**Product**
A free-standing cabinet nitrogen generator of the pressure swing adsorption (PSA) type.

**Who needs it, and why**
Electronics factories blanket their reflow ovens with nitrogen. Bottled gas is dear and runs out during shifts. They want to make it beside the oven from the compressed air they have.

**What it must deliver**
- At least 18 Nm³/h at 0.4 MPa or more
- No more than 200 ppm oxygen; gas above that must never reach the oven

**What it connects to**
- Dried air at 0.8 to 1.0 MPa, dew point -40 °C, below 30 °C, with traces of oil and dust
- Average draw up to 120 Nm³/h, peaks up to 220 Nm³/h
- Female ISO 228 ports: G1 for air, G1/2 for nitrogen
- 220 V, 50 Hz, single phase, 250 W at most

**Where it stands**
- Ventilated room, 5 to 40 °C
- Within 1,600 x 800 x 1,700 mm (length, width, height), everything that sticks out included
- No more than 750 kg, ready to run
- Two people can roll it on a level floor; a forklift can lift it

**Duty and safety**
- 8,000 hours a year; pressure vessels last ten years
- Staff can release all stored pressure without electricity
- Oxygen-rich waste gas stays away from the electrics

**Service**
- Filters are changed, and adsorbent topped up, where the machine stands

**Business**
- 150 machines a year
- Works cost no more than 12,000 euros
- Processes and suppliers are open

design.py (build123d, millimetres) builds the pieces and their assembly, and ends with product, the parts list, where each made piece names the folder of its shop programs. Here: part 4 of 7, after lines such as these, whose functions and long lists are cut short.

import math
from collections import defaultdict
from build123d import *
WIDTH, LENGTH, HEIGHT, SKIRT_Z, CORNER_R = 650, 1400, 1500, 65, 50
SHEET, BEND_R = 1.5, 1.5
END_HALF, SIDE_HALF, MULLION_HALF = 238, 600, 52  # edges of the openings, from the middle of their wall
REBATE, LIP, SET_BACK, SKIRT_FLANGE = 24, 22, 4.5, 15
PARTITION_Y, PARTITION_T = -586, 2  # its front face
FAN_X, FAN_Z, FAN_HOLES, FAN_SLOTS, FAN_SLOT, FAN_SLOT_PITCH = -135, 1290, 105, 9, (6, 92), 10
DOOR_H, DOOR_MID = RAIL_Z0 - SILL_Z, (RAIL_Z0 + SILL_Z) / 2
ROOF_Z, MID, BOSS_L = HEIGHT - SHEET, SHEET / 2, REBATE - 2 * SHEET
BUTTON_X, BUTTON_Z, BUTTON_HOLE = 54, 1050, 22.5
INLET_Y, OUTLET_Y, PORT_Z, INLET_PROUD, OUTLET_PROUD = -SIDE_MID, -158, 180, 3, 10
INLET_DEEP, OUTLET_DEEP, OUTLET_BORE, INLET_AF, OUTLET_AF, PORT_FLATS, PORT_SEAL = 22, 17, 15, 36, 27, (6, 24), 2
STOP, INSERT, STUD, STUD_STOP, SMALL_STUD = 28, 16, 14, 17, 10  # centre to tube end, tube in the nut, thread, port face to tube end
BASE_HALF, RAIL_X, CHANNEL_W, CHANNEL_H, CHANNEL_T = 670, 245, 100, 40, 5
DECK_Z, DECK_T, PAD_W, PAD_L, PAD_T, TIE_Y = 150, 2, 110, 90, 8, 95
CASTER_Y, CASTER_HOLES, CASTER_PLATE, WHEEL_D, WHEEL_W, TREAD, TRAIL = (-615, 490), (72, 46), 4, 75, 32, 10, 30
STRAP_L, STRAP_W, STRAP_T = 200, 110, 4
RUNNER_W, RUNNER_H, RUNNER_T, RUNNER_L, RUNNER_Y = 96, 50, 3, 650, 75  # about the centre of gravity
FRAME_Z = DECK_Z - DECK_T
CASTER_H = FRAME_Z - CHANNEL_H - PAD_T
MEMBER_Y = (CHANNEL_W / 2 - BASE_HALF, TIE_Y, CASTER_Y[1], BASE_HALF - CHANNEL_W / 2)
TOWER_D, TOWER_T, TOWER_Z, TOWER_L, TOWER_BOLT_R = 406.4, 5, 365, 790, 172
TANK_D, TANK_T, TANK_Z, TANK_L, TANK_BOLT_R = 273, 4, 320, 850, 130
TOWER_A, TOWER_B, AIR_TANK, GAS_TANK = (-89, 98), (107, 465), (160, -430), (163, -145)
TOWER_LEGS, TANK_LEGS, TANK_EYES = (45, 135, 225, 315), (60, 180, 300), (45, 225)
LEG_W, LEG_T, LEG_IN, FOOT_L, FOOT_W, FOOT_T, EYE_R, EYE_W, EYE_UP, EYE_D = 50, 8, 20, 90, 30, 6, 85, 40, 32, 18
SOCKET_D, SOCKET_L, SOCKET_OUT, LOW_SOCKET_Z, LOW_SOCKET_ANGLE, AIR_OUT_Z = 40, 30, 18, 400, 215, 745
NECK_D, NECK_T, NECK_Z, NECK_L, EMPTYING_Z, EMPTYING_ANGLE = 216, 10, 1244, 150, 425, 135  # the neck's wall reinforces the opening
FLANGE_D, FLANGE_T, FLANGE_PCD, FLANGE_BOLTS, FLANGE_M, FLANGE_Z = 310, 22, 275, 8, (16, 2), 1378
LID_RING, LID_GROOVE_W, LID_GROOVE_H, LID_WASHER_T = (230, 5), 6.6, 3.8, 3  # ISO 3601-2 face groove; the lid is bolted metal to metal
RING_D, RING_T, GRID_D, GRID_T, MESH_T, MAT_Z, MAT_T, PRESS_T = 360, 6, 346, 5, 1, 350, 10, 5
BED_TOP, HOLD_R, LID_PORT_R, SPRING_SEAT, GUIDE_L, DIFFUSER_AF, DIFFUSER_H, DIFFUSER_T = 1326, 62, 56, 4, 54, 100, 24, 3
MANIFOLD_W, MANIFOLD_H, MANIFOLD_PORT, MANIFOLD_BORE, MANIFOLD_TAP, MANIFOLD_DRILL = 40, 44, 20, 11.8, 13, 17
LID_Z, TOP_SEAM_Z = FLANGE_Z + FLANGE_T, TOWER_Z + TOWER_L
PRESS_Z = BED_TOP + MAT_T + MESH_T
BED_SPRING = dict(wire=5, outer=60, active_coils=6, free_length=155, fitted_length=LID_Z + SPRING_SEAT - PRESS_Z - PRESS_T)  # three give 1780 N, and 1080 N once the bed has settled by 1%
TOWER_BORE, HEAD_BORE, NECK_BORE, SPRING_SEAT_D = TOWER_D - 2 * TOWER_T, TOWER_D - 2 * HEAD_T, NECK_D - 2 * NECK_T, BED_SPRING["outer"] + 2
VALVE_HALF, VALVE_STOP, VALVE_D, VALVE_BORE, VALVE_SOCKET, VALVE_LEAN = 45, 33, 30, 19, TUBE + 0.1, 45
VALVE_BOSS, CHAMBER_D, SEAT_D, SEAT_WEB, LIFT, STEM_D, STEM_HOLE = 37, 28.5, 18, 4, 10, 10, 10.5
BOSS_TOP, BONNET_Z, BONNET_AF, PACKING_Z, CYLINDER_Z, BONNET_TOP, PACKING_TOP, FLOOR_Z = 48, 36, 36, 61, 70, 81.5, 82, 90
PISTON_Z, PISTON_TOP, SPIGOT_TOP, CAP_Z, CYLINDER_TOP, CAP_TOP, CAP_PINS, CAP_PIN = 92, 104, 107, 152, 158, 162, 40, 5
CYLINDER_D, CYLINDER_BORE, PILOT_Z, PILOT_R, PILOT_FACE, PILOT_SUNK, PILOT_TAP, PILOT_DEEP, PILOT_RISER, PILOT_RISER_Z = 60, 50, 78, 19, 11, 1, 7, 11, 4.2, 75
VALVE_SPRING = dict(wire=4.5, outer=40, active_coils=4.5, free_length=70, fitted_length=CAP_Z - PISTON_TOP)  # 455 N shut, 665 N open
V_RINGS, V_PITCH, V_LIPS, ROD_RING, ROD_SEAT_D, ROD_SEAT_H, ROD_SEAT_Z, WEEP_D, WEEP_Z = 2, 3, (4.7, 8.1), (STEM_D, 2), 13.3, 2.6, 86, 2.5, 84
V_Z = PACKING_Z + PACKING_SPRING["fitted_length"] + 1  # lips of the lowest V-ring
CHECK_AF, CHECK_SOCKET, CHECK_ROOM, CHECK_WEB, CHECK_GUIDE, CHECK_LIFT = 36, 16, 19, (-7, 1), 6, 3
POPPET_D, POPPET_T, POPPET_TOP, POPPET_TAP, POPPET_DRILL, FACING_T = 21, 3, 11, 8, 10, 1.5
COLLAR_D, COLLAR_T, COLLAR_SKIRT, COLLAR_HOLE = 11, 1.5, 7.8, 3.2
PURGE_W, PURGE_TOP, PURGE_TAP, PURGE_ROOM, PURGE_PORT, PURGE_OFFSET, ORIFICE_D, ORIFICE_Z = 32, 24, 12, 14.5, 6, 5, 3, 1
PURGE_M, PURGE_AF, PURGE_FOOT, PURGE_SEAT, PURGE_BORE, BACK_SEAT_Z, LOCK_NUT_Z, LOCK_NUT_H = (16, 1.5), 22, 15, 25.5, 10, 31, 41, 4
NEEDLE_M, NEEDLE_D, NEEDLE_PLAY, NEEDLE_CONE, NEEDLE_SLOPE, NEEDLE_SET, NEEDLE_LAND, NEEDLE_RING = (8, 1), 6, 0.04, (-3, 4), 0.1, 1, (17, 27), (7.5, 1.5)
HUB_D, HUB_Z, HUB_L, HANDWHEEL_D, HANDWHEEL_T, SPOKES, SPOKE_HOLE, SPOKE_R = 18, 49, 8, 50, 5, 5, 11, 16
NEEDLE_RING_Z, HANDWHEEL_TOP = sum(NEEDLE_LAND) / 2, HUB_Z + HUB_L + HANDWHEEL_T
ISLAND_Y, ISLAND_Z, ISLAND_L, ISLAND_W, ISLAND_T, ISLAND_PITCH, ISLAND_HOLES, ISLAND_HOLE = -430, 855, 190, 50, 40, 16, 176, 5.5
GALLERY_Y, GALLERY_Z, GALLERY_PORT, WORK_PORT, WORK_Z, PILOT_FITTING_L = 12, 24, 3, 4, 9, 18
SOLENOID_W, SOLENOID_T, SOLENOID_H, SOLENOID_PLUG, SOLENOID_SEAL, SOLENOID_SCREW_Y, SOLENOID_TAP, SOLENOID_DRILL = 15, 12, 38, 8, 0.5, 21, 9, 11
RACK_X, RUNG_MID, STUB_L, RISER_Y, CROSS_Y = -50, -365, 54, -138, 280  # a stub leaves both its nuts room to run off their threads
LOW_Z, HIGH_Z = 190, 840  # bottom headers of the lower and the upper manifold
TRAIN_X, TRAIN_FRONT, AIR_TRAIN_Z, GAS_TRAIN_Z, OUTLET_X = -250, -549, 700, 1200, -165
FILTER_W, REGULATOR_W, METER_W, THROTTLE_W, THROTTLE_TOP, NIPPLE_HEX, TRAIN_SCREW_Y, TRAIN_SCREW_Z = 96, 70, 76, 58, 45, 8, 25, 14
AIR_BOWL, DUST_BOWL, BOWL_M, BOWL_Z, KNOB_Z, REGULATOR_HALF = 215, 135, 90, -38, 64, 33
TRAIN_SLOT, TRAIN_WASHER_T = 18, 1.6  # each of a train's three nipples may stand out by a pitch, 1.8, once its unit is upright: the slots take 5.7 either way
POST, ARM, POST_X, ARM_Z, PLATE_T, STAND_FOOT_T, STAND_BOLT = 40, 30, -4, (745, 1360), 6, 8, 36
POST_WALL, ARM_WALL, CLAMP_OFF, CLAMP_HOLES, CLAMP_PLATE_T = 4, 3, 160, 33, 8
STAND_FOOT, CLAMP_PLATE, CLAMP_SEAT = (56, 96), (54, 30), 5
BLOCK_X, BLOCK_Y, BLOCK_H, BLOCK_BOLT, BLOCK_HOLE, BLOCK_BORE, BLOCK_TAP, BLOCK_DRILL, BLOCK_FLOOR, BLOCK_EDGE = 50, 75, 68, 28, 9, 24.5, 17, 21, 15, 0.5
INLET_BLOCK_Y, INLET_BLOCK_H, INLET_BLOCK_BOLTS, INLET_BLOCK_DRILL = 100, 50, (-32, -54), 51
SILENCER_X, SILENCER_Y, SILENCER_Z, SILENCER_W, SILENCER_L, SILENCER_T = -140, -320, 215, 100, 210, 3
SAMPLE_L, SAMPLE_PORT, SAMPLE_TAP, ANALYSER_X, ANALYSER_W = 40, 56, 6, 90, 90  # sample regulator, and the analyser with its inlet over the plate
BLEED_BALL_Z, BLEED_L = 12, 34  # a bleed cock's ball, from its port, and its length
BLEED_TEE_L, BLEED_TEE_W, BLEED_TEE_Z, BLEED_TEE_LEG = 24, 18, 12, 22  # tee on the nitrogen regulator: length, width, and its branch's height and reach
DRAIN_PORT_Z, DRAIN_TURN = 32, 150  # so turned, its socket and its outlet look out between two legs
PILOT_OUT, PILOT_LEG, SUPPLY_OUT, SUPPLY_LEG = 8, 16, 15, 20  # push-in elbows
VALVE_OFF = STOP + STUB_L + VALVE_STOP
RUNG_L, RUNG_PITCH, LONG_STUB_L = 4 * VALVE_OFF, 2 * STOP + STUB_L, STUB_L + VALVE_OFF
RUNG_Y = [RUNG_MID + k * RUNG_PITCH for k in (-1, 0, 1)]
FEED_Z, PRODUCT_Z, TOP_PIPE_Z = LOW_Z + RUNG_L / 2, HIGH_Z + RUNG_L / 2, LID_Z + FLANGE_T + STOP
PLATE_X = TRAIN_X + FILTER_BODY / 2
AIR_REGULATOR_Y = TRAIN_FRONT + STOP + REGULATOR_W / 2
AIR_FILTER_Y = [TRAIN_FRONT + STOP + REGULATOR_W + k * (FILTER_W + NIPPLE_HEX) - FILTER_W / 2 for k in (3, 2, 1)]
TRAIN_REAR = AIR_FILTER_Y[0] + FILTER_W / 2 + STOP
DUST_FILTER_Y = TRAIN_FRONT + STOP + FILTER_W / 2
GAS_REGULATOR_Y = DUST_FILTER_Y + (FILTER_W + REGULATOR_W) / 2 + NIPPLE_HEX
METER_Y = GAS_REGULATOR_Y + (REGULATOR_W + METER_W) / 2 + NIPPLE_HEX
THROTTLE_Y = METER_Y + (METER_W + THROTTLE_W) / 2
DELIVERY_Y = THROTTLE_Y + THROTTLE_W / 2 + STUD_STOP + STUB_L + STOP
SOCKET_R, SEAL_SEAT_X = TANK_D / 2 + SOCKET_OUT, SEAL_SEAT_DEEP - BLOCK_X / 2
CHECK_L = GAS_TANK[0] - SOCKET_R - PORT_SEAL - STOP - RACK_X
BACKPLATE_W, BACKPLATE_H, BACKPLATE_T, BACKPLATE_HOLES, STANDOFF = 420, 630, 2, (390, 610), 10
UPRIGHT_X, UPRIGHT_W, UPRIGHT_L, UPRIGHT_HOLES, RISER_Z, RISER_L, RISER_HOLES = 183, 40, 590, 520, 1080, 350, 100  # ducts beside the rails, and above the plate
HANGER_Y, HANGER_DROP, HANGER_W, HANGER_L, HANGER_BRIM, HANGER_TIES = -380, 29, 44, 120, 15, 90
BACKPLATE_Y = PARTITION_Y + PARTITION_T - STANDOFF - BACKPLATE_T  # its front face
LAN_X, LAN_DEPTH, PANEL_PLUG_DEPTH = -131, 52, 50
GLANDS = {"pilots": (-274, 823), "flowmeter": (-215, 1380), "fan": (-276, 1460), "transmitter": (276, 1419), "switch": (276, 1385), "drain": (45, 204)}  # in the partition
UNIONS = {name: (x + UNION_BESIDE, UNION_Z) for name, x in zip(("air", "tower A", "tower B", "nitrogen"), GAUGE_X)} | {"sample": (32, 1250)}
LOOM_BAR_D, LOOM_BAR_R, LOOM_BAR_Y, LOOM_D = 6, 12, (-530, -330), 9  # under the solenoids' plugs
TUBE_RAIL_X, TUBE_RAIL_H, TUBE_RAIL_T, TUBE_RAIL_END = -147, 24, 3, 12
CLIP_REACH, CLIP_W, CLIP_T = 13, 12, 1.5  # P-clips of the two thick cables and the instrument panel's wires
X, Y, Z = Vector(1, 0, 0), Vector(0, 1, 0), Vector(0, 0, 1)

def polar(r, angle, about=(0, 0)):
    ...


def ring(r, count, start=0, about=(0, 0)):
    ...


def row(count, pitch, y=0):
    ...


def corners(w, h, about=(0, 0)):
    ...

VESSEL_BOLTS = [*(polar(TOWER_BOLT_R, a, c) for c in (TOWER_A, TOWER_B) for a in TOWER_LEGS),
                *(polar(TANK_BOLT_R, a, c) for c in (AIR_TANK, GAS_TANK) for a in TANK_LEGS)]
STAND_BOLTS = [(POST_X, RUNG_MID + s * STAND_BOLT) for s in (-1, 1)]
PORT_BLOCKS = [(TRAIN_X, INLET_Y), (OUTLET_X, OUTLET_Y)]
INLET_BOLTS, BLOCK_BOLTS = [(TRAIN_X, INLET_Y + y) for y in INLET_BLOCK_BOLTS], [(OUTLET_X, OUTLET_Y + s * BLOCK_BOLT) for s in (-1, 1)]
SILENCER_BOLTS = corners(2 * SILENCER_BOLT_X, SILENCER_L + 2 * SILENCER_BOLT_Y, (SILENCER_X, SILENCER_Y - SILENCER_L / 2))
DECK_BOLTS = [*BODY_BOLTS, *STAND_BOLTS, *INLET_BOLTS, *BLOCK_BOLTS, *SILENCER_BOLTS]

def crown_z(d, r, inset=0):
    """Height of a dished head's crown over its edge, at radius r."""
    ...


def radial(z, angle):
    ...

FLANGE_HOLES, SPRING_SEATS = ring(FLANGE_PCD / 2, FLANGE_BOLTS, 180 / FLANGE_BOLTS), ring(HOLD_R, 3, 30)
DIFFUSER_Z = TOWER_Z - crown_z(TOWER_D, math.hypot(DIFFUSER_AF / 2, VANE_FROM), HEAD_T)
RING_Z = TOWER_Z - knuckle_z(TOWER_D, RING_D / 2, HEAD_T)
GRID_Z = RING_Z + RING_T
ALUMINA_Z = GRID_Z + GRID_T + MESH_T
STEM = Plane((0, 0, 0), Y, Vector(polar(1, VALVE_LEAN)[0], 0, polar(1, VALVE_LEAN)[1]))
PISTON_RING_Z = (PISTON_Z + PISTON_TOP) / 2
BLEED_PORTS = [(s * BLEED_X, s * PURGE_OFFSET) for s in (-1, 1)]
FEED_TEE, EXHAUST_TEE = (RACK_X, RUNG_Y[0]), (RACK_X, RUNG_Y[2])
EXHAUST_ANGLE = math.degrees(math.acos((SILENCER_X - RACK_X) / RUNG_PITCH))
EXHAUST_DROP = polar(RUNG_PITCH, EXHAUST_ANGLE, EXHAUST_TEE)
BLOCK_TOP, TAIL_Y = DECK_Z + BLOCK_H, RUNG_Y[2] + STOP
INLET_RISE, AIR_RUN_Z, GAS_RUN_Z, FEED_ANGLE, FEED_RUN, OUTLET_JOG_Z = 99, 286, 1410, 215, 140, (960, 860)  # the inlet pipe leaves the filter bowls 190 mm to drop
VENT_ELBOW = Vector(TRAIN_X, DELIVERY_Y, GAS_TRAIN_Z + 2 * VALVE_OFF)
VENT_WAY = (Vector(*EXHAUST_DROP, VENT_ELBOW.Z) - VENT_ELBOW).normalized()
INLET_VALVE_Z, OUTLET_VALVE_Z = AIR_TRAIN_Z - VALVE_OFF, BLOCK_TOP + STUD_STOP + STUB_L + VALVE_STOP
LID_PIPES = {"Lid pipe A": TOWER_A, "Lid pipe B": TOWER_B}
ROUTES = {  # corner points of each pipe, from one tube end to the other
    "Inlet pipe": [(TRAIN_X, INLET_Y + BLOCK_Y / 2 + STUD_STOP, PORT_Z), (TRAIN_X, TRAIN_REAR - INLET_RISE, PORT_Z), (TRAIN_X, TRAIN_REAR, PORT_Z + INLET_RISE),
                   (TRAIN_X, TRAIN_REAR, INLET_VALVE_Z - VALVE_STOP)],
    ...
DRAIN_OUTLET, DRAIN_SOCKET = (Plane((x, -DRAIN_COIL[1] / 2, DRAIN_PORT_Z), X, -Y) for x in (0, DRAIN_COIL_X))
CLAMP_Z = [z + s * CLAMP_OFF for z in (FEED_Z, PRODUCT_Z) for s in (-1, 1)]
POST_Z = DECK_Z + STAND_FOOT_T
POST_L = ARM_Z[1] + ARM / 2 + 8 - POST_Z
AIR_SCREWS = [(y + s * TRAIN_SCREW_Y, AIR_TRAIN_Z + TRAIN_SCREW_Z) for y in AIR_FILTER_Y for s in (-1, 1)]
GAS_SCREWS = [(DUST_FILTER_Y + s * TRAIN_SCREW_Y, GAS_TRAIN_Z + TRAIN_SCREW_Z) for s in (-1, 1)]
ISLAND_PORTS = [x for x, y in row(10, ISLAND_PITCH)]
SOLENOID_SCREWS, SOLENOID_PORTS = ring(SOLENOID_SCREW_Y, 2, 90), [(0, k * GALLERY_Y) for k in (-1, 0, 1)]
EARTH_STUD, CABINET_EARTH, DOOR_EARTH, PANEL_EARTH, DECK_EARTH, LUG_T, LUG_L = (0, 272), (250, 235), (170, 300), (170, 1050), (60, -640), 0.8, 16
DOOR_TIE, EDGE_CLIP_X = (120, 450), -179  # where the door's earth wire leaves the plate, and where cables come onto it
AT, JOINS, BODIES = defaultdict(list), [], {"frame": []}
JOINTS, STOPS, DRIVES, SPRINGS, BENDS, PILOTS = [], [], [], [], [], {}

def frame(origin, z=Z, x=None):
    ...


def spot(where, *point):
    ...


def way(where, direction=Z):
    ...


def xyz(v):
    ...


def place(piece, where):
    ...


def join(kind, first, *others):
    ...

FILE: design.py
class Bench(list):
    """The steps of one group, in order."""

    def move(self, copies, *moves, **words):
        if len(moves) == 1:
            words |= {"from": xyz(moves[0].normalized()), "travel": round(moves[0].length, 1)}
        elif moves:
            words["path"] = [xyz(m) for m in moves]
        self.append({"put": list(copies), **words})
        return copies

    def put(self, piece, where, *moves, **words):
        return self.move([place(piece, where)], *moves, **words)[0]

    def insert(self, piece, where, travel=30):
        """One copy, along its own z."""
        return self.put(piece, where, way(where) * travel)

    def several(self, piece, places, travel=30):
        return self.move([place(piece, where) for where in places], way(places[0]) * travel)

    def group(self, name, steps, *moves, **words):
        self.append({"group": name, "steps": steps})
        self.move(["@" + name], *moves, **words)


FLIP = Rot(180, 0, 0)
FRONT, REAR = frame((0, -LENGTH / 2, 0), -Y, X), frame((0, LENGTH / 2, 0), Y, -X)
LEFT, RIGHT = frame((-WIDTH / 2, 0, 0), -X, -Y), frame((WIDTH / 2, 0, 0), X, Y)
PARTITION, BACKPLATE = frame((0, PARTITION_Y, 0), -Y, X), frame((0, BACKPLATE_Y, 0), -Y, X)


GAS_SIDE = PARTITION * Pos(0, 0, -PARTITION_T)
UP, BACK = Rot(0, 0, 90), Rot(0, 180, 0)
LIP_Z, TROUGH_Z, CROSSING_Z = GLANDS["transmitter"][1], GLANDS["fan"][1], (GLANDS["transmitter"][1] + GLANDS["switch"][1]) / 2
BRIDGES = {  # for each cable or tube its tie bridges, in the order in which it passes them: what each is welded to, and where
    "transmitter": [("Right header-1", RIGHT * Pos(y, LIP_Z, -REBATE) * FLIP) for y in (-220, -345, -470)],
    "crossing": [("Partition-1", PARTITION * Pos(x, CROSSING_Z)) for x in (180, 40, -100)],
    "flowmeter": [("Product plate-1", frame((PLATE_X, -392, ARM_Z[1]), -X))],
    "riser": [("Partition-1", PARTITION * Pos(-UPRIGHT_X, RISER_Z + RISER_L / 2 + 20) * UP)],
    "pilots": [("Partition-1", PARTITION * Pos(GLANDS["pilots"][0], z) * UP) for z in (720, 605, 490)],
    "fan": [("Rear left post-1", REAR * Pos(END_HALF - LIP / 2, 1390, -REBATE) * FLIP * UP),
            *(("Left header-1", LEFT * Pos(x, TROUGH_Z, -SHEET) * FLIP) for x in range(-570, 481, 150)), ("Partition-1", PARTITION * Pos(-255, 1370) * Rot(0, 0, 120))],
    "fan lead": [("Rear panel-1", REAR * Pos(-FAN_X, FAN_Z - 100, -SHEET) * FLIP * UP)],
    "patch": [("Partition-1", PARTITION * Pos(LAN_X, 1000) * UP)],
    "panel earth": [("Partition-1", PARTITION * Pos(UPRIGHT_X, 1000) * UP)],
    "door earth": [("Front door-1", FRONT * Pos(DOOR_EARTH[0] + 30, DOOR_EARTH[1] + 90, -SHEET) * FLIP * UP)],  # near the hinge line
    "drain": [("Partition-1", PARTITION * Pos(x, GLANDS["drain"][1])) for x in (-45, -125)],
    "tank drain": [("Deck-1", Pos(x, PARTITION_Y + 15, DECK_Z)) for x in (30, -66, -216)],  # the silencer slides in between the last two
    "air": [("Stand post-1", frame((POST_X, RUNG_MID - POST / 2, ARM_Z[1]), -Y, Z))],
    "nitrogen": [("Stand post-1", frame((POST_X, RUNG_MID + POST / 2, ARM_Z[1]), Y))],
    "sample": [("Stand post-1", frame((POST_X + POST / 2, RUNG_MID, UNIONS["sample"][1]), X))],
    "analyser": [("Partition-1", PARTITION * Pos(155, z) * UP) for z in (1110, 980)],
}
BRIDGE_COPIES, PASSES, LUGS = {}, {}, {}


def fit_bridges(b, *hosts):
    """Welded on before the paint."""
    mine = [(name, k, host, where) for name, bridges in BRIDGES.items() for k, (host, where) in enumerate(bridges) if host in hosts]
    for name, k, host, where in mine:
        BRIDGE_COPIES[name, k] = b.insert("Tall tie bridge" if host in ("Left header-1", "Front door-1", "Rear panel-1") else "Tie bridge", where)
        join("weld", host, BRIDGE_COPIES[name, k])
    return [BRIDGE_COPIES[name, k] for name, k, host, where in mine]


def fit_base(line):
    b, across = Bench(), Rot(0, 0, 90)
    middle = b.put("Middle rail", Pos(0, 0, FRAME_Z))
    sides, members = [], []
    for name, s in (("Left rail", -1), ("Right rail", 1)):
        members.append(b.several("Cross member", [Pos(s * RAIL_X / 2, y, FRAME_Z) * across for y in MEMBER_Y], 50))
        sides.append(b.insert(name, Pos(s * RAIL_X, 0, FRAME_Z), 50))
        join("weld", middle, *members[-1])
        join("weld", sides[-1], *members[-1])
    deck = b.insert("Deck", Pos(0, 0, FRAME_Z))
    join("weld", deck, *sides)
    for piece, bolts in (("Weld nut M10", VESSEL_BOLTS), ("Weld nut M8", DECK_BOLTS)):
        under = [middle if abs(x) < CHANNEL_W / 2 else sides[x > 0] if abs(x) > RAIL_X - CHANNEL_W / 2 else deck for x, y in bolts]
        nuts = b.several(piece, [Pos(x, y, FRAME_Z - CHANNEL_T * (host != deck)) * across * FLIP for (x, y), host in zip(bolts, under)], 50)
        for host, copy in zip(under, nuts):
            join("weld", host, copy)
    for strap, *pair in zip(b.several("Rail strap", [Pos(0, y, FRAME_Z - CHANNEL_H - STRAP_T) for y in MEMBER_Y], -20), *members):
        join("weld", strap, middle, *pair)
    casters = [(s * RAIL_X, y) for s in (-1, 1) for y in CASTER_Y]
    for (x, y), pad in zip(casters, b.several("Caster pad", [Pos(x, y, CASTER_H) for x, y in casters], -20)):
        join("weld", sides[x > 0], pad)
    for side, runner in zip(sides, b.several("Fork runner", [Pos(s * RAIL_X, RUNNER_Y, FRAME_Z - CHANNEL_H) for s in (-1, 1)], -20)):
        join("weld", side, runner)
    weld_boss(b, deck, EARTHS["deck"])
    fit_bridges(b, deck)
    for k, (x, y) in enumerate(casters, 1):
        axle = (x - TRAIL, y, WHEEL_D / 2)
        plate, fork, *wheel = b.move([place("Caster plate", Pos(x, y)), place("Caster fork", Pos(x, y)), *(place(piece, frame(axle, Y)) for piece in ("Caster wheel", "Caster tread"))], -Z * 20)
        BODIES[f"fork {k}"], BODIES[f"wheel {k}"] = [fork], wheel
        JOINTS.append({"name": f"swivel {k}", "type": "hinge", "on": "frame", "moves": f"fork {k}", "at": [x, y, 86], "axis": [0, 0, 1]})
        JOINTS.append({"name": f"wheel {k}", "type": "hinge", "on": f"fork {k}", "moves": f"wheel {k}", "at": axle, "axis": [0, 1, 0]})
    for row, s in enumerate((-1, 1)):
        bolts = [place("Caster bolt", Pos(*p, CASTER_H - CASTER_PLATE) * FLIP) for c in casters for p in corners(*CASTER_HOLES, c)[row::2]]
        b.move(bolts, -Z * 14, Y * 30 * s, -Z * CASTER_H)
    line.group("base", b)


def fit_legs(b, piece, bottom, centre, r, angles):
    feet = [Pos(*polar(r, a, centre), DECK_Z) * Rot(0, 0, a) for a in angles]
    legs = b.several(piece, [f * Pos(0, 0, FOOT_T) for f in feet], -80)
    join("weld", bottom, *legs)
    for web, foot in zip(legs, b.several("Vessel foot", feet, -20)):
        join("weld", web, foot)


def bolt_down(line, centre, r, angles):
    for a in angles:
        side = -Y if a == 180 else X * math.copysign(1, polar(1, a)[0])
        seat = Pos(*polar(r, a, centre), DECK_Z + FOOT_T)
        line.put("Vessel washer", seat, Z * 10, side * 400)
        line.put("Vessel bolt", seat * Pos(0, 0, 2), Z * 28, side * 400)


def fit_tower(line, name, centre):
    b, at = Bench(), lambda z, x=0, y=0: Pos(centre[0] + x, centre[1] + y, z)
    bottom = b.put("Tower bottom head", at(TOWER_Z) * FLIP)
    join("weld", bottom, b.insert("Vessel socket", at(LOW_Z + STOP) * FLIP), b.insert("Diffuser", at(DIFFUSER_Z), 120))
    fit_legs(b, "Tower leg", bottom, centre, TOWER_BOLT_R, TOWER_LEGS)
    floor, barrel, crown, cover = Bench(), Bench(), Bench(), Bench()
    grid, support = floor.put("Support grid", at(GRID_Z)), floor.insert("Support ring", at(RING_Z), -30)
    join("weld", grid, support, floor.insert("Cover ledge", at(RING_Z), -30), floor.insert("Lower mesh", at(GRID_Z + GRID_T)))
    b.group(f"{name} bed support", floor, Z * 80)
    join("weld", bottom, support)
    shell = barrel.put("Tower shell", at(TOWER_Z))
    emptying = at(0) * radial(EMPTYING_Z, EMPTYING_ANGLE).offset(TOWER_BORE / 2 + SOCKET_L).location
    join("weld", shell, barrel.insert("Vessel socket", emptying))  # fully penetrated, and back-welded from inside while the barrel is open
    b.group(f"{name} barrel", barrel, Z * 30)
    top, neck = crown.put("Tower top head", at(TOP_SEAM_Z)), crown.insert("Tower neck", at(NECK_Z))
    join("weld", neck, top, crown.insert("Tower flange", at(FLANGE_Z)))  # each from both sides; bore, groove and threads are cut afterwards
    b.group(f"{name} top", crown, Z * 30)
    join("weld", shell, bottom, top)  # TIG root, fully penetrated
    b.insert("Drain plug", emptying)  # the empty tower is now radiographed, pressure tested and dried, then filled through its neck
    b.put("Ceramic balls", at(TOWER_Z) * FLIP, in_place="poured")
    join("weld", cover.put("Grid cover", at(GRID_Z)), cover.insert("Cover mesh", at(ALUMINA_Z)))
    b.group(f"{name} grid cover", cover, Z * 1100)
    b.put("Alumina bed", at(TOWER_Z) * FLIP, in_place="poured")
    b.put("Lower mat", at(MAT_Z), in_place="opened")  # goes in rolled up
    b.put("Sieve bed", at(TOP_SEAM_Z), in_place="poured")
    b.insert("Upper mat", at(BED_TOP), 90)
    mesh = b.insert("Upper mesh", at(BED_TOP + MAT_T), 90)
    hold, seats = Bench(), [at(PRESS_Z + PRESS_T, *p) for p in SPRING_SEATS]
    body = f"{name} hold-down"
    BODIES[body] = [hold.put("Press plate", at(PRESS_Z)), *hold.several("Spring guide", seats)]
    join("weld", *BODIES[body])
    b.group(body, hold, Z * 90)
    for copy, seat in zip(b.several("Bed spring", seats, 70), seats):
        SPRINGS.append({"copy": copy, "from": [body, xyz(spot(seat))], "to": ["frame", xyz(spot(seat, 0, 0, BED_SPRING["fitted_length"]))]})
    b.insert("Lid ring", at(LID_Z - LID_GROOVE_H / 2))
    lid = b.insert("Tower lid", at(LID_Z))
    rise = BED_SPRING["fitted_length"] - GUIDE_L  # the range is that on a full bed; as the sieve settles the plate sinks by up to 79 mm
    JOINTS.append({"name": body, "type": "slide", "on": "frame", "moves": body, "at": [*centre, PRESS_Z], "axis": [0, 0, 1], "range": [0, rise]})
    STOPS.extend([{"joint": body, "at": 0, "between": [BODIES[body][0], mesh]}, {"joint": body, "at": rise, "between": [BODIES[body][1], lid]}])
    b.several("Lid washer", [at(LID_Z + FLANGE_T, *p) for p in FLANGE_HOLES])
    b.several("Lid bolt", [at(LID_Z + FLANGE_T + LID_WASHER_T, *p) for p in FLANGE_HOLES], 160)  # long enough to draw the lid down from the free springs, and to let it up
    b.insert("Stud elbow", frame((*centre, LID_Z + FLANGE_T), Z, -Y))
    b.insert("Stud elbow", frame((*centre, LOW_Z + STOP), -Z, -Y), 90)
    b.insert("Relief valve", at(LID_Z + FLANGE_T, *polar(LID_PORT_R, 90)), 70)
    b.insert("Push-in fitting", at(LID_Z + FLANGE_T, *polar(LID_PORT_R, 210)), 70)
    line.group(name, b, Z * 1400)
    bolt_down(line, centre, TOWER_BOLT_R, TOWER_LEGS)


TANK_END = crown_z(TANK_D, 0) + SOCKET_OUT
SUMP_END = crown_z(TANK_D, SOCKET_D / 2, TANK_T) + SOCKET_L  # the sump's socket is flush inside the head, so that the tank drains dry
SUMP_Z = TANK_Z - SUMP_END
DRAIN_VALVE = Pos(*AIR_TANK, SUMP_Z) * Rot(0, 0, DRAIN_TURN) * FLIP
MANIFOLD_Z = TANK_Z + TANK_L + TANK_END + PORT_SEAL


def hand_set(name, case, handle, where, span):
    """The handle of a bought valve, which turns about its own z and stays where it is set."""
    BODIES[name] = [handle]
    JOINTS.append({"name": name, "type": "hinge", "on": "frame", "moves": name, "at": xyz(spot(where)), "axis": xyz(way(where)), "range": span, "holds_by": [case, handle]})


def fit_bleed_cock(bench, name, port):
    ball = port * frame((0, 0, BLEED_BALL_Z), -Y, X)
    hand_set(name, *bench.move([place("Bleed cock", port), place("Bleed handle", ball)], way(port) * 30), ball, [0, 90])
    bench.insert("Bleed muffler", port * Pos(0, 0, BLEED_L))


def fit_check_valve(bench, where):
    b, plug, out, at = Bench(), Bench(), way(where), lambda z: where * Pos(0, 0, z)
    body = b.put("Check body", where)
    poppet, facing = plug.put("Check poppet", where), plug.insert("Check facing", at(-STUD - FACING_T))
    join("glue", poppet, facing)
    b.group("check plug", plug, out * -30)
    spring, collar = b.insert("Check spring", at(CHECK_WEB[1])), b.insert("Check collar", where)
    BODIES["check"] = [poppet, facing, collar, b.insert("Check screw", at(POPPET_TOP + COLLAR_T))]
    join("glue", poppet, BODIES["check"][-1])  # thread locker
    bench.group("check valve", b, out * 30)
    JOINTS.append({"name": "check", "type": "slide", "on": "frame", "moves": "check", "at": xyz(spot(where)), "axis": xyz(-out), "range": [0, CHECK_LIFT], "holds_by": "load"})
    STOPS.extend([{"joint": "check", "at": 0, "between": [facing, body]}, {"joint": "check", "at": CHECK_LIFT, "between": [collar, body]}])
    SPRINGS.append({"copy": spring, "from": ["frame", xyz(spot(at(CHECK_WEB[1])))], "to": ["check", xyz(spot(at(POPPET_TOP)))]})


def fit_tank(line, name, centre, high_z, low_way, sensor):
    b, at = Bench(), lambda z: Pos(*centre, z)
    low = frame((*polar(SOCKET_R, LOW_SOCKET_ANGLE, centre), LOW_SOCKET_Z), Vector(*polar(1, LOW_SOCKET_ANGLE)), low_way)
    high = frame((centre[0] - SOCKET_R, centre[1], high_z), -X, -Y)
    shell = b.put(f"{name} shell", at(TANK_Z))
    join("weld", shell, b.insert("Vessel socket", low), b.insert("Vessel socket", high))
    heads = []
    for end, mouth in ((at(TANK_Z + TANK_L), TANK_END), (at(TANK_Z) * FLIP, SUMP_END)):
        heads.append(b.insert("Tank head", end))
        join("weld", heads[-1], shell, b.insert("Vessel socket", end * Pos(0, 0, mouth)))  # the girth seam has a TIG root, fully penetrated
    eye = at(TANK_Z + TANK_L + crown_z(TANK_D, EYE_R) + EYE_UP)
    join("weld", heads[0], *b.several("Lifting lug", [eye * Rot(0, 0, a) * Pos(EYE_R, 0) for a in TANK_EYES]))
    fit_legs(b, "Tank leg", heads[1], centre, TANK_BOLT_R, TANK_LEGS)
    sump = at(SUMP_Z) * FLIP
    b.insert("Stud elbow", low)
    if centre == AIR_TANK:
        b.insert("Drain valve", DRAIN_VALVE, 100)
        b.insert("Push-in fitting", DRAIN_VALVE * DRAIN_OUTLET.location)
    else:
        b.insert("Drain plug", sump, 100)  # out only to drain the water of the pressure test
        b.insert("Port seal", high)
        fit_check_valve(b, high * Pos(0, 0, PORT_SEAL))
        high *= Pos(0, 0, PORT_SEAL + CHECK_L)
    b.insert("Stud elbow", high)
    b.insert("Port seal", at(MANIFOLD_Z - PORT_SEAL))
    b.insert("Tank manifold", at(MANIFOLD_Z))
    b.insert("Relief valve", at(MANIFOLD_Z + MANIFOLD_H))
    for piece, side in ((sensor, X), ("Push-in fitting", -X), ("Push-in fitting" if centre == AIR_TANK else "Gallery plug", -Y)):
        tap = frame(Vector(*centre, MANIFOLD_Z + MANIFOLD_PORT) + side * MANIFOLD_W / 2, side)
        if centre == GAS_TANK and side == -X:
            b.insert("Sample regulator", tap)
            tap *= Pos(0, 0, SAMPLE_L)
        b.insert(piece, tap)
    fit_bleed_cock(b, f"{name.lower()} bleed", frame((centre[0], centre[1] + MANIFOLD_W / 2, MANIFOLD_Z + MANIFOLD_PORT), Y, -Z))  # its wing faces the right door
    line.group(name.lower(), b, Z * 1400)
    bolt_down(line, centre, TANK_BOLT_R, TANK_LEGS)


def fit_valve(bench, name, where, stubs, pilot_way, move):
    """Spring-closed valve with its welded tube stubs; pilot air under the piston opens it."""
    b, stem = Bench(), where * STEM.location * Rot(0, 0, 180)
    out, at = way(stem), lambda z: stem * Pos(0, 0, z)
    body = b.put("Valve body", where)
    for piece, side in zip(stubs, (-X, X)):
        seat = Pos(*ROUTES[piece][0]) if piece in ROUTES else where * frame(side * VALVE_STOP, side)
        join("weld", body, b.put(piece, seat, way(where, side) * 20))
    top, guide, plug, barrel, sealed = Bench(), Bench(), Bench(), Bench(), Bench()
    bonnet = guide.put("Valve bonnet", stem)
    join("press", bonnet, guide.insert("Stem bush", at(BONNET_Z), -15))
    top.group(f"{name} bonnet", guide)
    moving = [plug.put("Disc holder", stem), plug.insert("Valve disc", stem, -15), plug.insert("Disc washer", stem * FLIP, 15), plug.insert("Disc nut", at(-1) * FLIP, 15),
              plug.insert("Valve stem", stem, 15)]
    join("glue", moving[0], moving[-1])  # thread locker
    top.group(f"{name} plug", plug, out * -100)
    top.insert("Packing spring", at(PACKING_Z), 70)
    top.insert("Packing spreader", at(V_Z), 70)
    for k in range(V_RINGS):
        top.insert("Stem packing", at(V_Z + k * V_PITCH), 70)
    top.insert("Packing backer", at(V_Z), 70)
    cylinder = barrel.put("Valve cylinder", stem)
    barrel.insert("Rod ring", at(ROD_SEAT_Z + ROD_SEAT_H / 2), -25)
    top.group(f"{name} cylinder", barrel, out * 65)
    join("glue", bonnet, cylinder)  # thread locker
    piston = sealed.put("Valve piston", stem)
    moving += [piston, sealed.insert("Piston ring", at(PISTON_RING_Z), 15), sealed.insert("Stem ring", at(SPIGOT_TOP - 1), 15)]
    top.group(f"{name} piston", sealed, out * 80)
    moving += [top.insert("Piston washer", at(SPIGOT_TOP), 70), top.insert("Piston nut", at(SPIGOT_TOP + 1.6), 70), top.insert("Valve indicator", stem, 60)]
    spring = top.insert("Valve spring", at(PISTON_TOP), 70)
    cap = top.insert("Valve cap", stem, 60)
    b.insert("Bonnet seal", at(BOSS_TOP))
    b.group(f"{name} cartridge", top, out * 70)  # it unscrews as one for a new disc or seals, and the body stays in the pipe
    elbow = frame(spot(stem, CYLINDER_D / 2 - PILOT_SUNK, 0, PILOT_Z), way(stem, X), pilot_way.normalized())
    b.insert("Pilot elbow", elbow, 15)
    bench.group(f"{name} valve", b, move)
    BODIES[name], PILOTS[name] = moving, (spot(elbow, PILOT_LEG, 0, PILOT_OUT), way(elbow, X))
    JOINTS.append({"name": name, "type": "slide", "on": "frame", "moves": name, "at": xyz(spot(at(BOSS_TOP))), "axis": xyz(out), "range": [0, LIFT]})
    STOPS.extend([{"joint": name, "at": 0, "between": [moving[1], body]}, {"joint": name, "at": LIFT, "between": [piston, cap]}])
    SPRINGS.append({"copy": spring, "from": [name, xyz(spot(at(PISTON_TOP)))], "to": ["frame", xyz(spot(at(PISTON_TOP + VALVE_SPRING["fitted_length"])))]})
    area = math.pi / 4 * (CYLINDER_BORE ** 2 - STEM_D ** 2)
    DRIVES.append({"joint": name, "by": [cylinder, piston], "rated": round(0.5 * area), "peak": round(0.8 * area), "speed": 50, "brake": False})  # at 0.5 and 0.8 MPa


def fit_purge_valve(bench, where):
    """The needle sets the nitrogen that sweeps the venting tower; a lock nut keeps the setting."""
    b, top, sealed, out, at = Bench(), Bench(), Bench(), way(where), lambda z: where * Pos(0, 0, z)
    body = b.put("Purge body", where)
    join("weld", body, *(b.insert("Long stub", where * frame(side * VALVE_STOP, side), 20) for side in (-X, X)))
    b.insert("Purge seal", at(PURGE_TOP))
    bonnet, needle = top.put("Purge bonnet", where), sealed.put("Purge needle", where)
    BODIES["purge"] = [needle, sealed.insert("Needle ring", at(NEEDLE_RING_Z), -30)]
    top.group("purge needle", sealed, out * -50)
    b.group("purge bonnet", top, out * 30)
    BODIES["purge lock"] = [lock := b.insert("Purge lock nut", at(LOCK_NUT_Z))]
    BODIES["purge"] += [b.insert("Purge handwheel", where), b.insert("Handwheel screw", where * frame((HUB_D / 2 - NEEDLE_PLAY / 2, 0, HUB_Z + HUB_L / 2), X))]
    for tower, (x, z) in zip("AB", BLEED_PORTS):
        fit_bleed_cock(b, f"tower {tower} bleed", where * frame((x, -PURGE_W / 2, z), -Y, -X))
    bench.group("purge valve", b, Z * 30)
    thread, turn = {"type": "screw", "at": xyz(spot(at(LOCK_NUT_Z))), "axis": xyz(out), "pitch": NEEDLE_M[1], "holds_by": [lock, bonnet]}, 360 / NEEDLE_M[1]
    shut, wide, free = -NEEDLE_SET * turn, (BACK_SEAT_Z - NEEDLE_LAND[1]) * turn, (HUB_Z - LOCK_NUT_Z - LOCK_NUT_H) * turn
    JOINTS.extend([{"name": "purge", "on": "frame", "moves": "purge", "range": [shut, wide], "after": {"purge lock": 720}} | thread,
                   {"name": "purge lock", "on": "purge", "moves": "purge lock", "range": [0, free]} | thread])
    STOPS.extend([{"joint": "purge", "at": shut, "between": [needle, body]}, {"joint": "purge", "at": wide, "between": [needle, bonnet]},
                  {"joint": "purge lock", "at": free, "between": [lock, BODIES["purge"][2]]}])


def fit_ball_valve(bench, name, where):
    hand_set(name, *bench.move([place("Ball valve", where), place("Ball valve lever", where)], Z * 20, -X * 200), where, [-90, 0])


def fit_regulator(bench, name, where, move):
    knob = where * Pos(0, 0, KNOB_Z)
    hand_set(name, *bench.move([place("Regulator", where), place("Regulator knob", knob)], move), knob, [-1440, 360])


def fit_pipe(bench, name, *moves):
    return bench.put(name, Pos(*ROUTES[name][0]), *moves)


def fit_upper_pipes(line):
    for name, (x, y) in LID_PIPES.items():
        line.put(name, frame((x, y - STOP, TOP_PIPE_Z), -Y), -Y * 20, Z * 100)
        line.put("Union elbow", frame((x, RISER_Y, TOP_PIPE_Z), -Z, Y), -Y * 20, Z * 100)
    fit_pipe(line, "Upper pipe A", -Z * 18, -Y * 120, Z * 700)
    fit_pipe(line, "Upper pipe B", -Z * 18, -Y * 60, Z * 250)


def header(z, toward):
    b = Bench()
    b.put("Union elbow", frame((RACK_X, RUNG_Y[0], z), toward, Y))
    for y in RUNG_Y[1:]:
        b.insert("Short stub", frame((RACK_X, y - RUNG_PITCH + STOP, z), Y))
        b.put("Union tee", frame((RACK_X, y, z), toward, Y), Y * 30)
    return b


def manifold(name, z, rungs, pilot_way):
    """Two headers, one for each tower, joined by three upright rungs: two valves about a tee, or one valve."""
    b, middle = Bench(), z + RUNG_L / 2
    b.group(f"{name} bottom header", header(z, Z))
    for y, rung in zip(RUNG_Y, rungs):
        at = lambda off, out=-X: frame((RACK_X, y, middle + off), out, Z)
        if rung == "purge":
            fit_purge_valve(b, at(0))
        elif isinstance(rung, str):
            fit_valve(b, rung, at(0), ["Equaliser nozzle", "Long stub"], pilot_way, Z * 30)
        else:
            low, high, branch, to_header = rung
            fit_valve(b, low, at(-VALVE_OFF), [to_header, "Short stub"], pilot_way, Z * 30)
            b.put("Union tee", at(0, branch), Z * 30)
            fit_valve(b, high, at(VALVE_OFF), ["Short stub", to_header], pilot_way, Z * 30)
    b.group(f"{name} top header", header(z + RUNG_L, -Z), Z * 80)
    return b


TUBE_RAIL = frame((TUBE_RAIL_X, RUNG_MID, ARM_Z[0] + (ARM + TUBE_RAIL_H) / 2), X, Y)


def fit_stand(line):
    b = Bench()
    foot = b.put("Stand foot", Pos(POST_X, RUNG_MID, DECK_Z))
    upright = b.insert("Stand post", Pos(POST_X, RUNG_MID, POST_Z))
    face = lambda z: frame((POST_X - POST / 2, RUNG_MID, z), -X, Y)
    arms = b.several("Stand arm", [face(z) for z in ARM_Z])
    join("weld", upright, foot, *arms, *b.several("Clamp plate", [face(z) for z in CLAMP_Z]))
    for piece, arm, z in zip(("Filter plate", "Product plate"), arms, ARM_Z):
        join("weld", arm, b.insert(piece, frame((PLATE_X, RUNG_MID, z), X, Y), -20))
    join("weld", "Filter plate-1", b.put("Loom bar", Pos(PLATE_X, LOOM_BAR_Y[0], GLANDS["pilots"][1]), -X * 30))
    join("weld", arms[0], b.put("Tube rail", TUBE_RAIL, Z * 30))
    fit_bridges(b, upright, "Product plate-1")
    join("press", upright, b.insert("Post plug", Pos(POST_X, RUNG_MID, POST_Z + POST_L)))
    line.group("stand", b, Y * 10, Z * 1400)
    line.several("Stand bolt", [Pos(*p, POST_Z) for p in STAND_BOLTS])

def fit_manifolds(line):
    moves = (-Y * 18, -X * 12, -Y * 500)
    feed, exhaust = Vector(*polar(1, FEED_ANGLE)), Vector(*polar(1, EXHAUST_ANGLE))
    lower = manifold("lower", LOW_Z, [("feed B", "feed A", feed, "Feed nozzle"), "lower equaliser", ("exhaust B", "exhaust A", exhaust, "Short stub")], Z - X)
    fit_pipe(lower, "Feed pipe", feed * 20, -Y * 100)
    lower.insert("Short stub", frame(Vector(*EXHAUST_TEE, FEED_Z) + exhaust * STOP, exhaust, Z))
    lower.put("Union tee", frame((*EXHAUST_DROP, FEED_Z), -exhaust, Z), exhaust * 30)
    fit_pipe(lower, "Exhaust pipe", -Z * 30)
    line.group("lower manifold", lower, *moves)
    upper = manifold("upper", HIGH_Z, ["purge", "upper equaliser", ("product A", "product B", Y, "Short stub")], -Z - X)
    upper.insert("Short stub", frame((RACK_X, TAIL_Y, PRODUCT_Z), Y))
    line.group("upper manifold", upper, *moves)
    clamps = [frame((RACK_X, RUNG_MID, z), -X, Y) for z in CLAMP_Z]
    for bench, pair in ((lower, clamps[:2]), (upper, clamps[2:])):
        bench.several("Pipe clamp", [c * FLIP for c in pair])
    line.several("Pipe clamp", clamps, 160)
    line.several("Clamp screw", [c * Pos(*p, CLAMP_SEAT) for c in clamps for p in ring(CLAMP_HOLES / 2, 2)], 160)


def fit_filter(b, where, grade, size, *moves):
    top = b.put("Filter head", where, *moves)
    join("press", top, b.insert(f"{grade} filter element", where, -30))  # pushed on by hand over its own O-ring
    b.insert(f"{size} filter bowl", where, -220)


PORT_SEATS = [frame((x + SEAL_SEAT_X, y, PORT_Z), -X) for x, y in PORT_BLOCKS]


def fit_port_blocks(line):
    line.insert("Inlet block", Pos(TRAIN_X, INLET_Y, DECK_Z))
    line.insert("Stud connector", frame((TRAIN_X, INLET_Y + BLOCK_Y / 2, PORT_Z), Y))
    line.several("Inlet screw", [Pos(*p, DECK_Z + INLET_BLOCK_H) for p in INLET_BOLTS], 100)
    line.insert("Port block", Pos(OUTLET_X, OUTLET_Y, DECK_Z))
    line.insert("Stud connector", Pos(OUTLET_X, OUTLET_Y, BLOCK_TOP))
    line.several("Block screw", [Pos(*p, BLOCK_TOP) for p in BLOCK_BOLTS], 100)
    line.several("Port seal", PORT_SEATS)


LINE_BLEED = frame((TRAIN_X + REGULATOR_HALF, GAS_REGULATOR_Y, GAS_TRAIN_Z), X, -Z)
DELIVERY_TAP = frame((TRAIN_X + REGULATOR_HALF + BLEED_TEE_L, GAS_REGULATOR_Y, GAS_TRAIN_Z), X, (Y + Z).normalized())


def fit_trains(line):
    """The nipples are set with thread sealant, so that each unit can be turned upright; the plates' slots and the pipes at the front ends take up the length."""
    line.put("Short stub", Pos(OUTLET_X, OUTLET_Y, BLOCK_TOP + STUD_STOP), Z * 20, -X * 200)
    fit_ball_valve(line, "outlet cock", frame((OUTLET_X, OUTLET_Y, OUTLET_VALVE_Z), -X, Z))
    fit_pipe(line, "Inlet pipe", Y * 18, -X * 100)
    fit_ball_valve(line, "inlet cock", frame((TRAIN_X, TRAIN_REAR, INLET_VALVE_Z), -X, -Z))
    line.put("Short stub", Pos(TRAIN_X, TRAIN_REAR, INLET_VALVE_Z + VALVE_STOP), Z * 20, -X * 100)
    b, at = Bench(), lambda y, z=Z, x=-Y: frame((TRAIN_X, y, AIR_TRAIN_Z), z, x)
    b.put("Stud elbow", at(TRAIN_REAR - STOP, Y, -Z))
    for y, grade in zip(AIR_FILTER_Y, ("Air", "Oil", "Carbon")):
        fit_filter(b, at(y), grade, "Air", -Y * 20)
        b.insert("Hex nipple", at(y - FILTER_W / 2, -Y, X))
    fit_regulator(b, "air pressure", at(AIR_REGULATOR_Y), -Y * 20)
    b.insert("Gallery plug", frame((TRAIN_X - REGULATOR_HALF, AIR_REGULATOR_Y, AIR_TRAIN_Z), -X))
    b.insert("Stud elbow", at(TRAIN_FRONT + STOP, -Y, -Z))
    line.group("air train", b, Z * 18, -X * 120)
    fit_pipe(line, "Air tank pipe", -Z * 18, -Y * 160)

    b = Bench()
    b.put("Union tee", frame((TRAIN_X, DELIVERY_Y, GAS_TRAIN_Z), -Y, Z))
    fit_valve(b, "delivery", frame((TRAIN_X, DELIVERY_Y, GAS_TRAIN_Z - VALVE_OFF), -Y, -Z), ["Short stub", "Outlet pipe"], -Y, -Z * 30)
    fit_valve(b, "vent", frame((TRAIN_X, DELIVERY_Y, GAS_TRAIN_Z + VALVE_OFF), -Y, Z), ["Short stub", "Vent nozzle"], -Y - Z, Z * 30)
    line.group("outlet riser", b, Z * 1300)
    b, at = Bench(), lambda y, z=Z, x=Y: frame((TRAIN_X, y, GAS_TRAIN_Z), z, x)
    b.put("Stud elbow", at(TRAIN_FRONT + STOP, -Y, Z))
    fit_filter(b, at(DUST_FILTER_Y), "Dust", "Dust", Y * 20)
    b.insert("Hex nipple", at(DUST_FILTER_Y + FILTER_W / 2, Y, X))
    fit_regulator(b, "nitrogen pressure", at(GAS_REGULATOR_Y), Y * 20)
    b.insert("Bleed tee", LINE_BLEED)
    fit_bleed_cock(b, "nitrogen line bleed", LINE_BLEED * frame((BLEED_TEE_LEG, 0, BLEED_TEE_Z), X, Z))
    b.insert("Supply elbow", DELIVERY_TAP)
    b.insert("Hex nipple", at(GAS_REGULATOR_Y + REGULATOR_W / 2, Y, X))
    b.put("Flowmeter", at(METER_Y), Y * 20)
    knob = at(THROTTLE_Y) * Pos(0, 0, THROTTLE_TOP)
    hand_set("nitrogen flow", *b.move([place("Flow valve", at(THROTTLE_Y)), place("Flow knob", knob)], Y * 20), knob, [-1440, 1440])
    b.insert("Stud connector", at(THROTTLE_Y + THROTTLE_W / 2, Y, X))
    b.insert("Short stub", at(THROTTLE_Y + THROTTLE_W / 2 + STUD_STOP, Y, X))
    line.group("product train", b, -Y * 18, -X * 120)
    seats = [frame((PLATE_X + PLATE_T, y, z), X) for y, z in (*AIR_SCREWS, *GAS_SCREWS)]
    line.several("Filter washer", seats, 5)
    line.several("Filter screw", [seat * Pos(0, 0, TRAIN_WASHER_T) for seat in seats], 17)
    fit_pipe(line, "Nitrogen pipe", Z * 1100)
    b = Bench()
    fit_pipe(b, "Vent pipe")
    b.put("Union elbow", frame(VENT_ELBOW, -Z, VENT_WAY), VENT_WAY * -30)
    line.group("vent line", b, Z * 1100)


ISLAND = frame((PLATE_X, ISLAND_Y, ISLAND_Z), -X, -Y)
SUPPLY = ISLAND * frame((ISLAND_L / 2, -GALLERY_Y, GALLERY_Z), X, -Z)


def fit_pilots(line):
    b, seats = Bench(), [ISLAND * Pos(x, 0, ISLAND_T) for x in ISLAND_PORTS]
    mouth = lambda end, gallery: ISLAND * frame((end * ISLAND_L / 2, gallery * GALLERY_Y, GALLERY_Z), X * end)
    b.put("Pilot manifold", ISLAND)
    for piece, where in (("Gallery plug", mouth(1, 1)), ("Gallery plug", mouth(-1, -1)), ("Pilot muffler", mouth(-1, 1)), ("Supply elbow", SUPPLY)):
        b.insert(piece, where)
    b.several("Pilot fitting", [ISLAND * frame((x, ISLAND_W / 2, WORK_Z), Y, Z) for x in ISLAND_PORTS])
    b.several("Pilot gasket", seats)
    b.several("Pilot solenoid", [seat * Pos(0, 0, SOLENOID_SEAL) for seat in seats])
    b.several("Solenoid screw", [seat * Pos(*p, SOLENOID_SEAL + SOLENOID_T) for seat in seats for p in SOLENOID_SCREWS], 60)
    line.group("pilot manifold", b, -X * 120)
    line.several("Manifold screw", [ISLAND * Pos(*p, ISLAND_T) for p in row(2, ISLAND_HOLES)], 100)


def fit_silencer(line):
    b, inlet = Bench(), Vector(SILENCER_X, SILENCER_Y, SILENCER_Z)
    end = b.put("Silencer inlet end", Pos(inlet))
    mouth, top = frame(inlet + Y * (SILENCER_T + SOCKET_OUT), Y), Pos(inlet + Z * SILENCER_W / 2)
    shell = b.put("Silencer shell", top, -Y * 30)
    join("weld", end, shell, b.insert("Vessel socket", mouth))
    b.put("Silencer packing", top, -Y * (SILENCER_L + 10))
    join("weld", shell, b.put("Silencer blind end", Pos(inlet - Y * SILENCER_L) * Rot(0, 0, 180), -Y * 20))
    b.insert("Stud connector", mouth)
    line.group("silencer", b, -Y * 450)
    for x, y in SILENCER_BOLTS:
        moves = [Z * 20, -Y * 200] if y < SILENCER_Y else [Z * 135, -Y * 100, -X * 250]
        line.put("Silencer bolt", Pos(x, y, DECK_Z + SILENCER_T), *moves)


EARTHS = {  # the face under each ring lug; its wire leaves along y
    "plate": BACKPLATE * Pos(*EARTH_STUD) * Rot(0, 0, -90), "deck": Pos(*DECK_EARTH, DECK_Z + BOSS_L), "cabinet": PARTITION * Pos(*CABINET_EARTH, BOSS_L) * UP,
    "door": FRONT * Pos(*DOOR_EARTH, -SHEET - BOSS_L) * BACK, "panel": FRONT * Pos(*PANEL_EARTH, -SHEET - BOSS_L) * BACK,
}
CLIPS = {"mains": PARTITION * Pos(113, 228, BOSS_L), "pilots": PARTITION * Pos(-232, 389, BOSS_L) * Rot(0, 0, -90),
         "panel": FRONT * Pos(CLIP_REACH, BUTTON_Z + 25, -SHEET - BOSS_L) * FLIP}
WALL_CLIPS = CLIPS["mains"], CLIPS["pilots"]
EDGE_CLIPS = {name: BACKPLATE * Pos(EDGE_CLIP_X, DOOR_MID + s * BACKPLATE_H / 2) * Rot(0, 0, 90 - 90 * s) for name, s in (("riser", 1), ("drain", -1))}
HANGERS = {name: Pos(UNIONS[name][0], HANGER_Y, ROOF_Z) for name in ("tower A", "tower B", "nitrogen")}


def earth_lug(b, name, *moves):
    """The lug comes crimped to its wire."""
    where = EARTHS[name]
    stack = [b.put(piece, where * Pos(0, 0, k * LUG_T), *(moves or [way(where) * 100])) for k, piece in enumerate(("Earth lug", "Earth lock washer", "Earth screw"))]
    LUGS[name] = stack[0]
    return stack


def weld_boss(b, sheet, top):
    """For a ring lug or a clip; its top is masked from the paint."""
    boss = b.insert("Panel boss", top * FLIP, -20)
    join("weld", sheet, boss)
    return boss
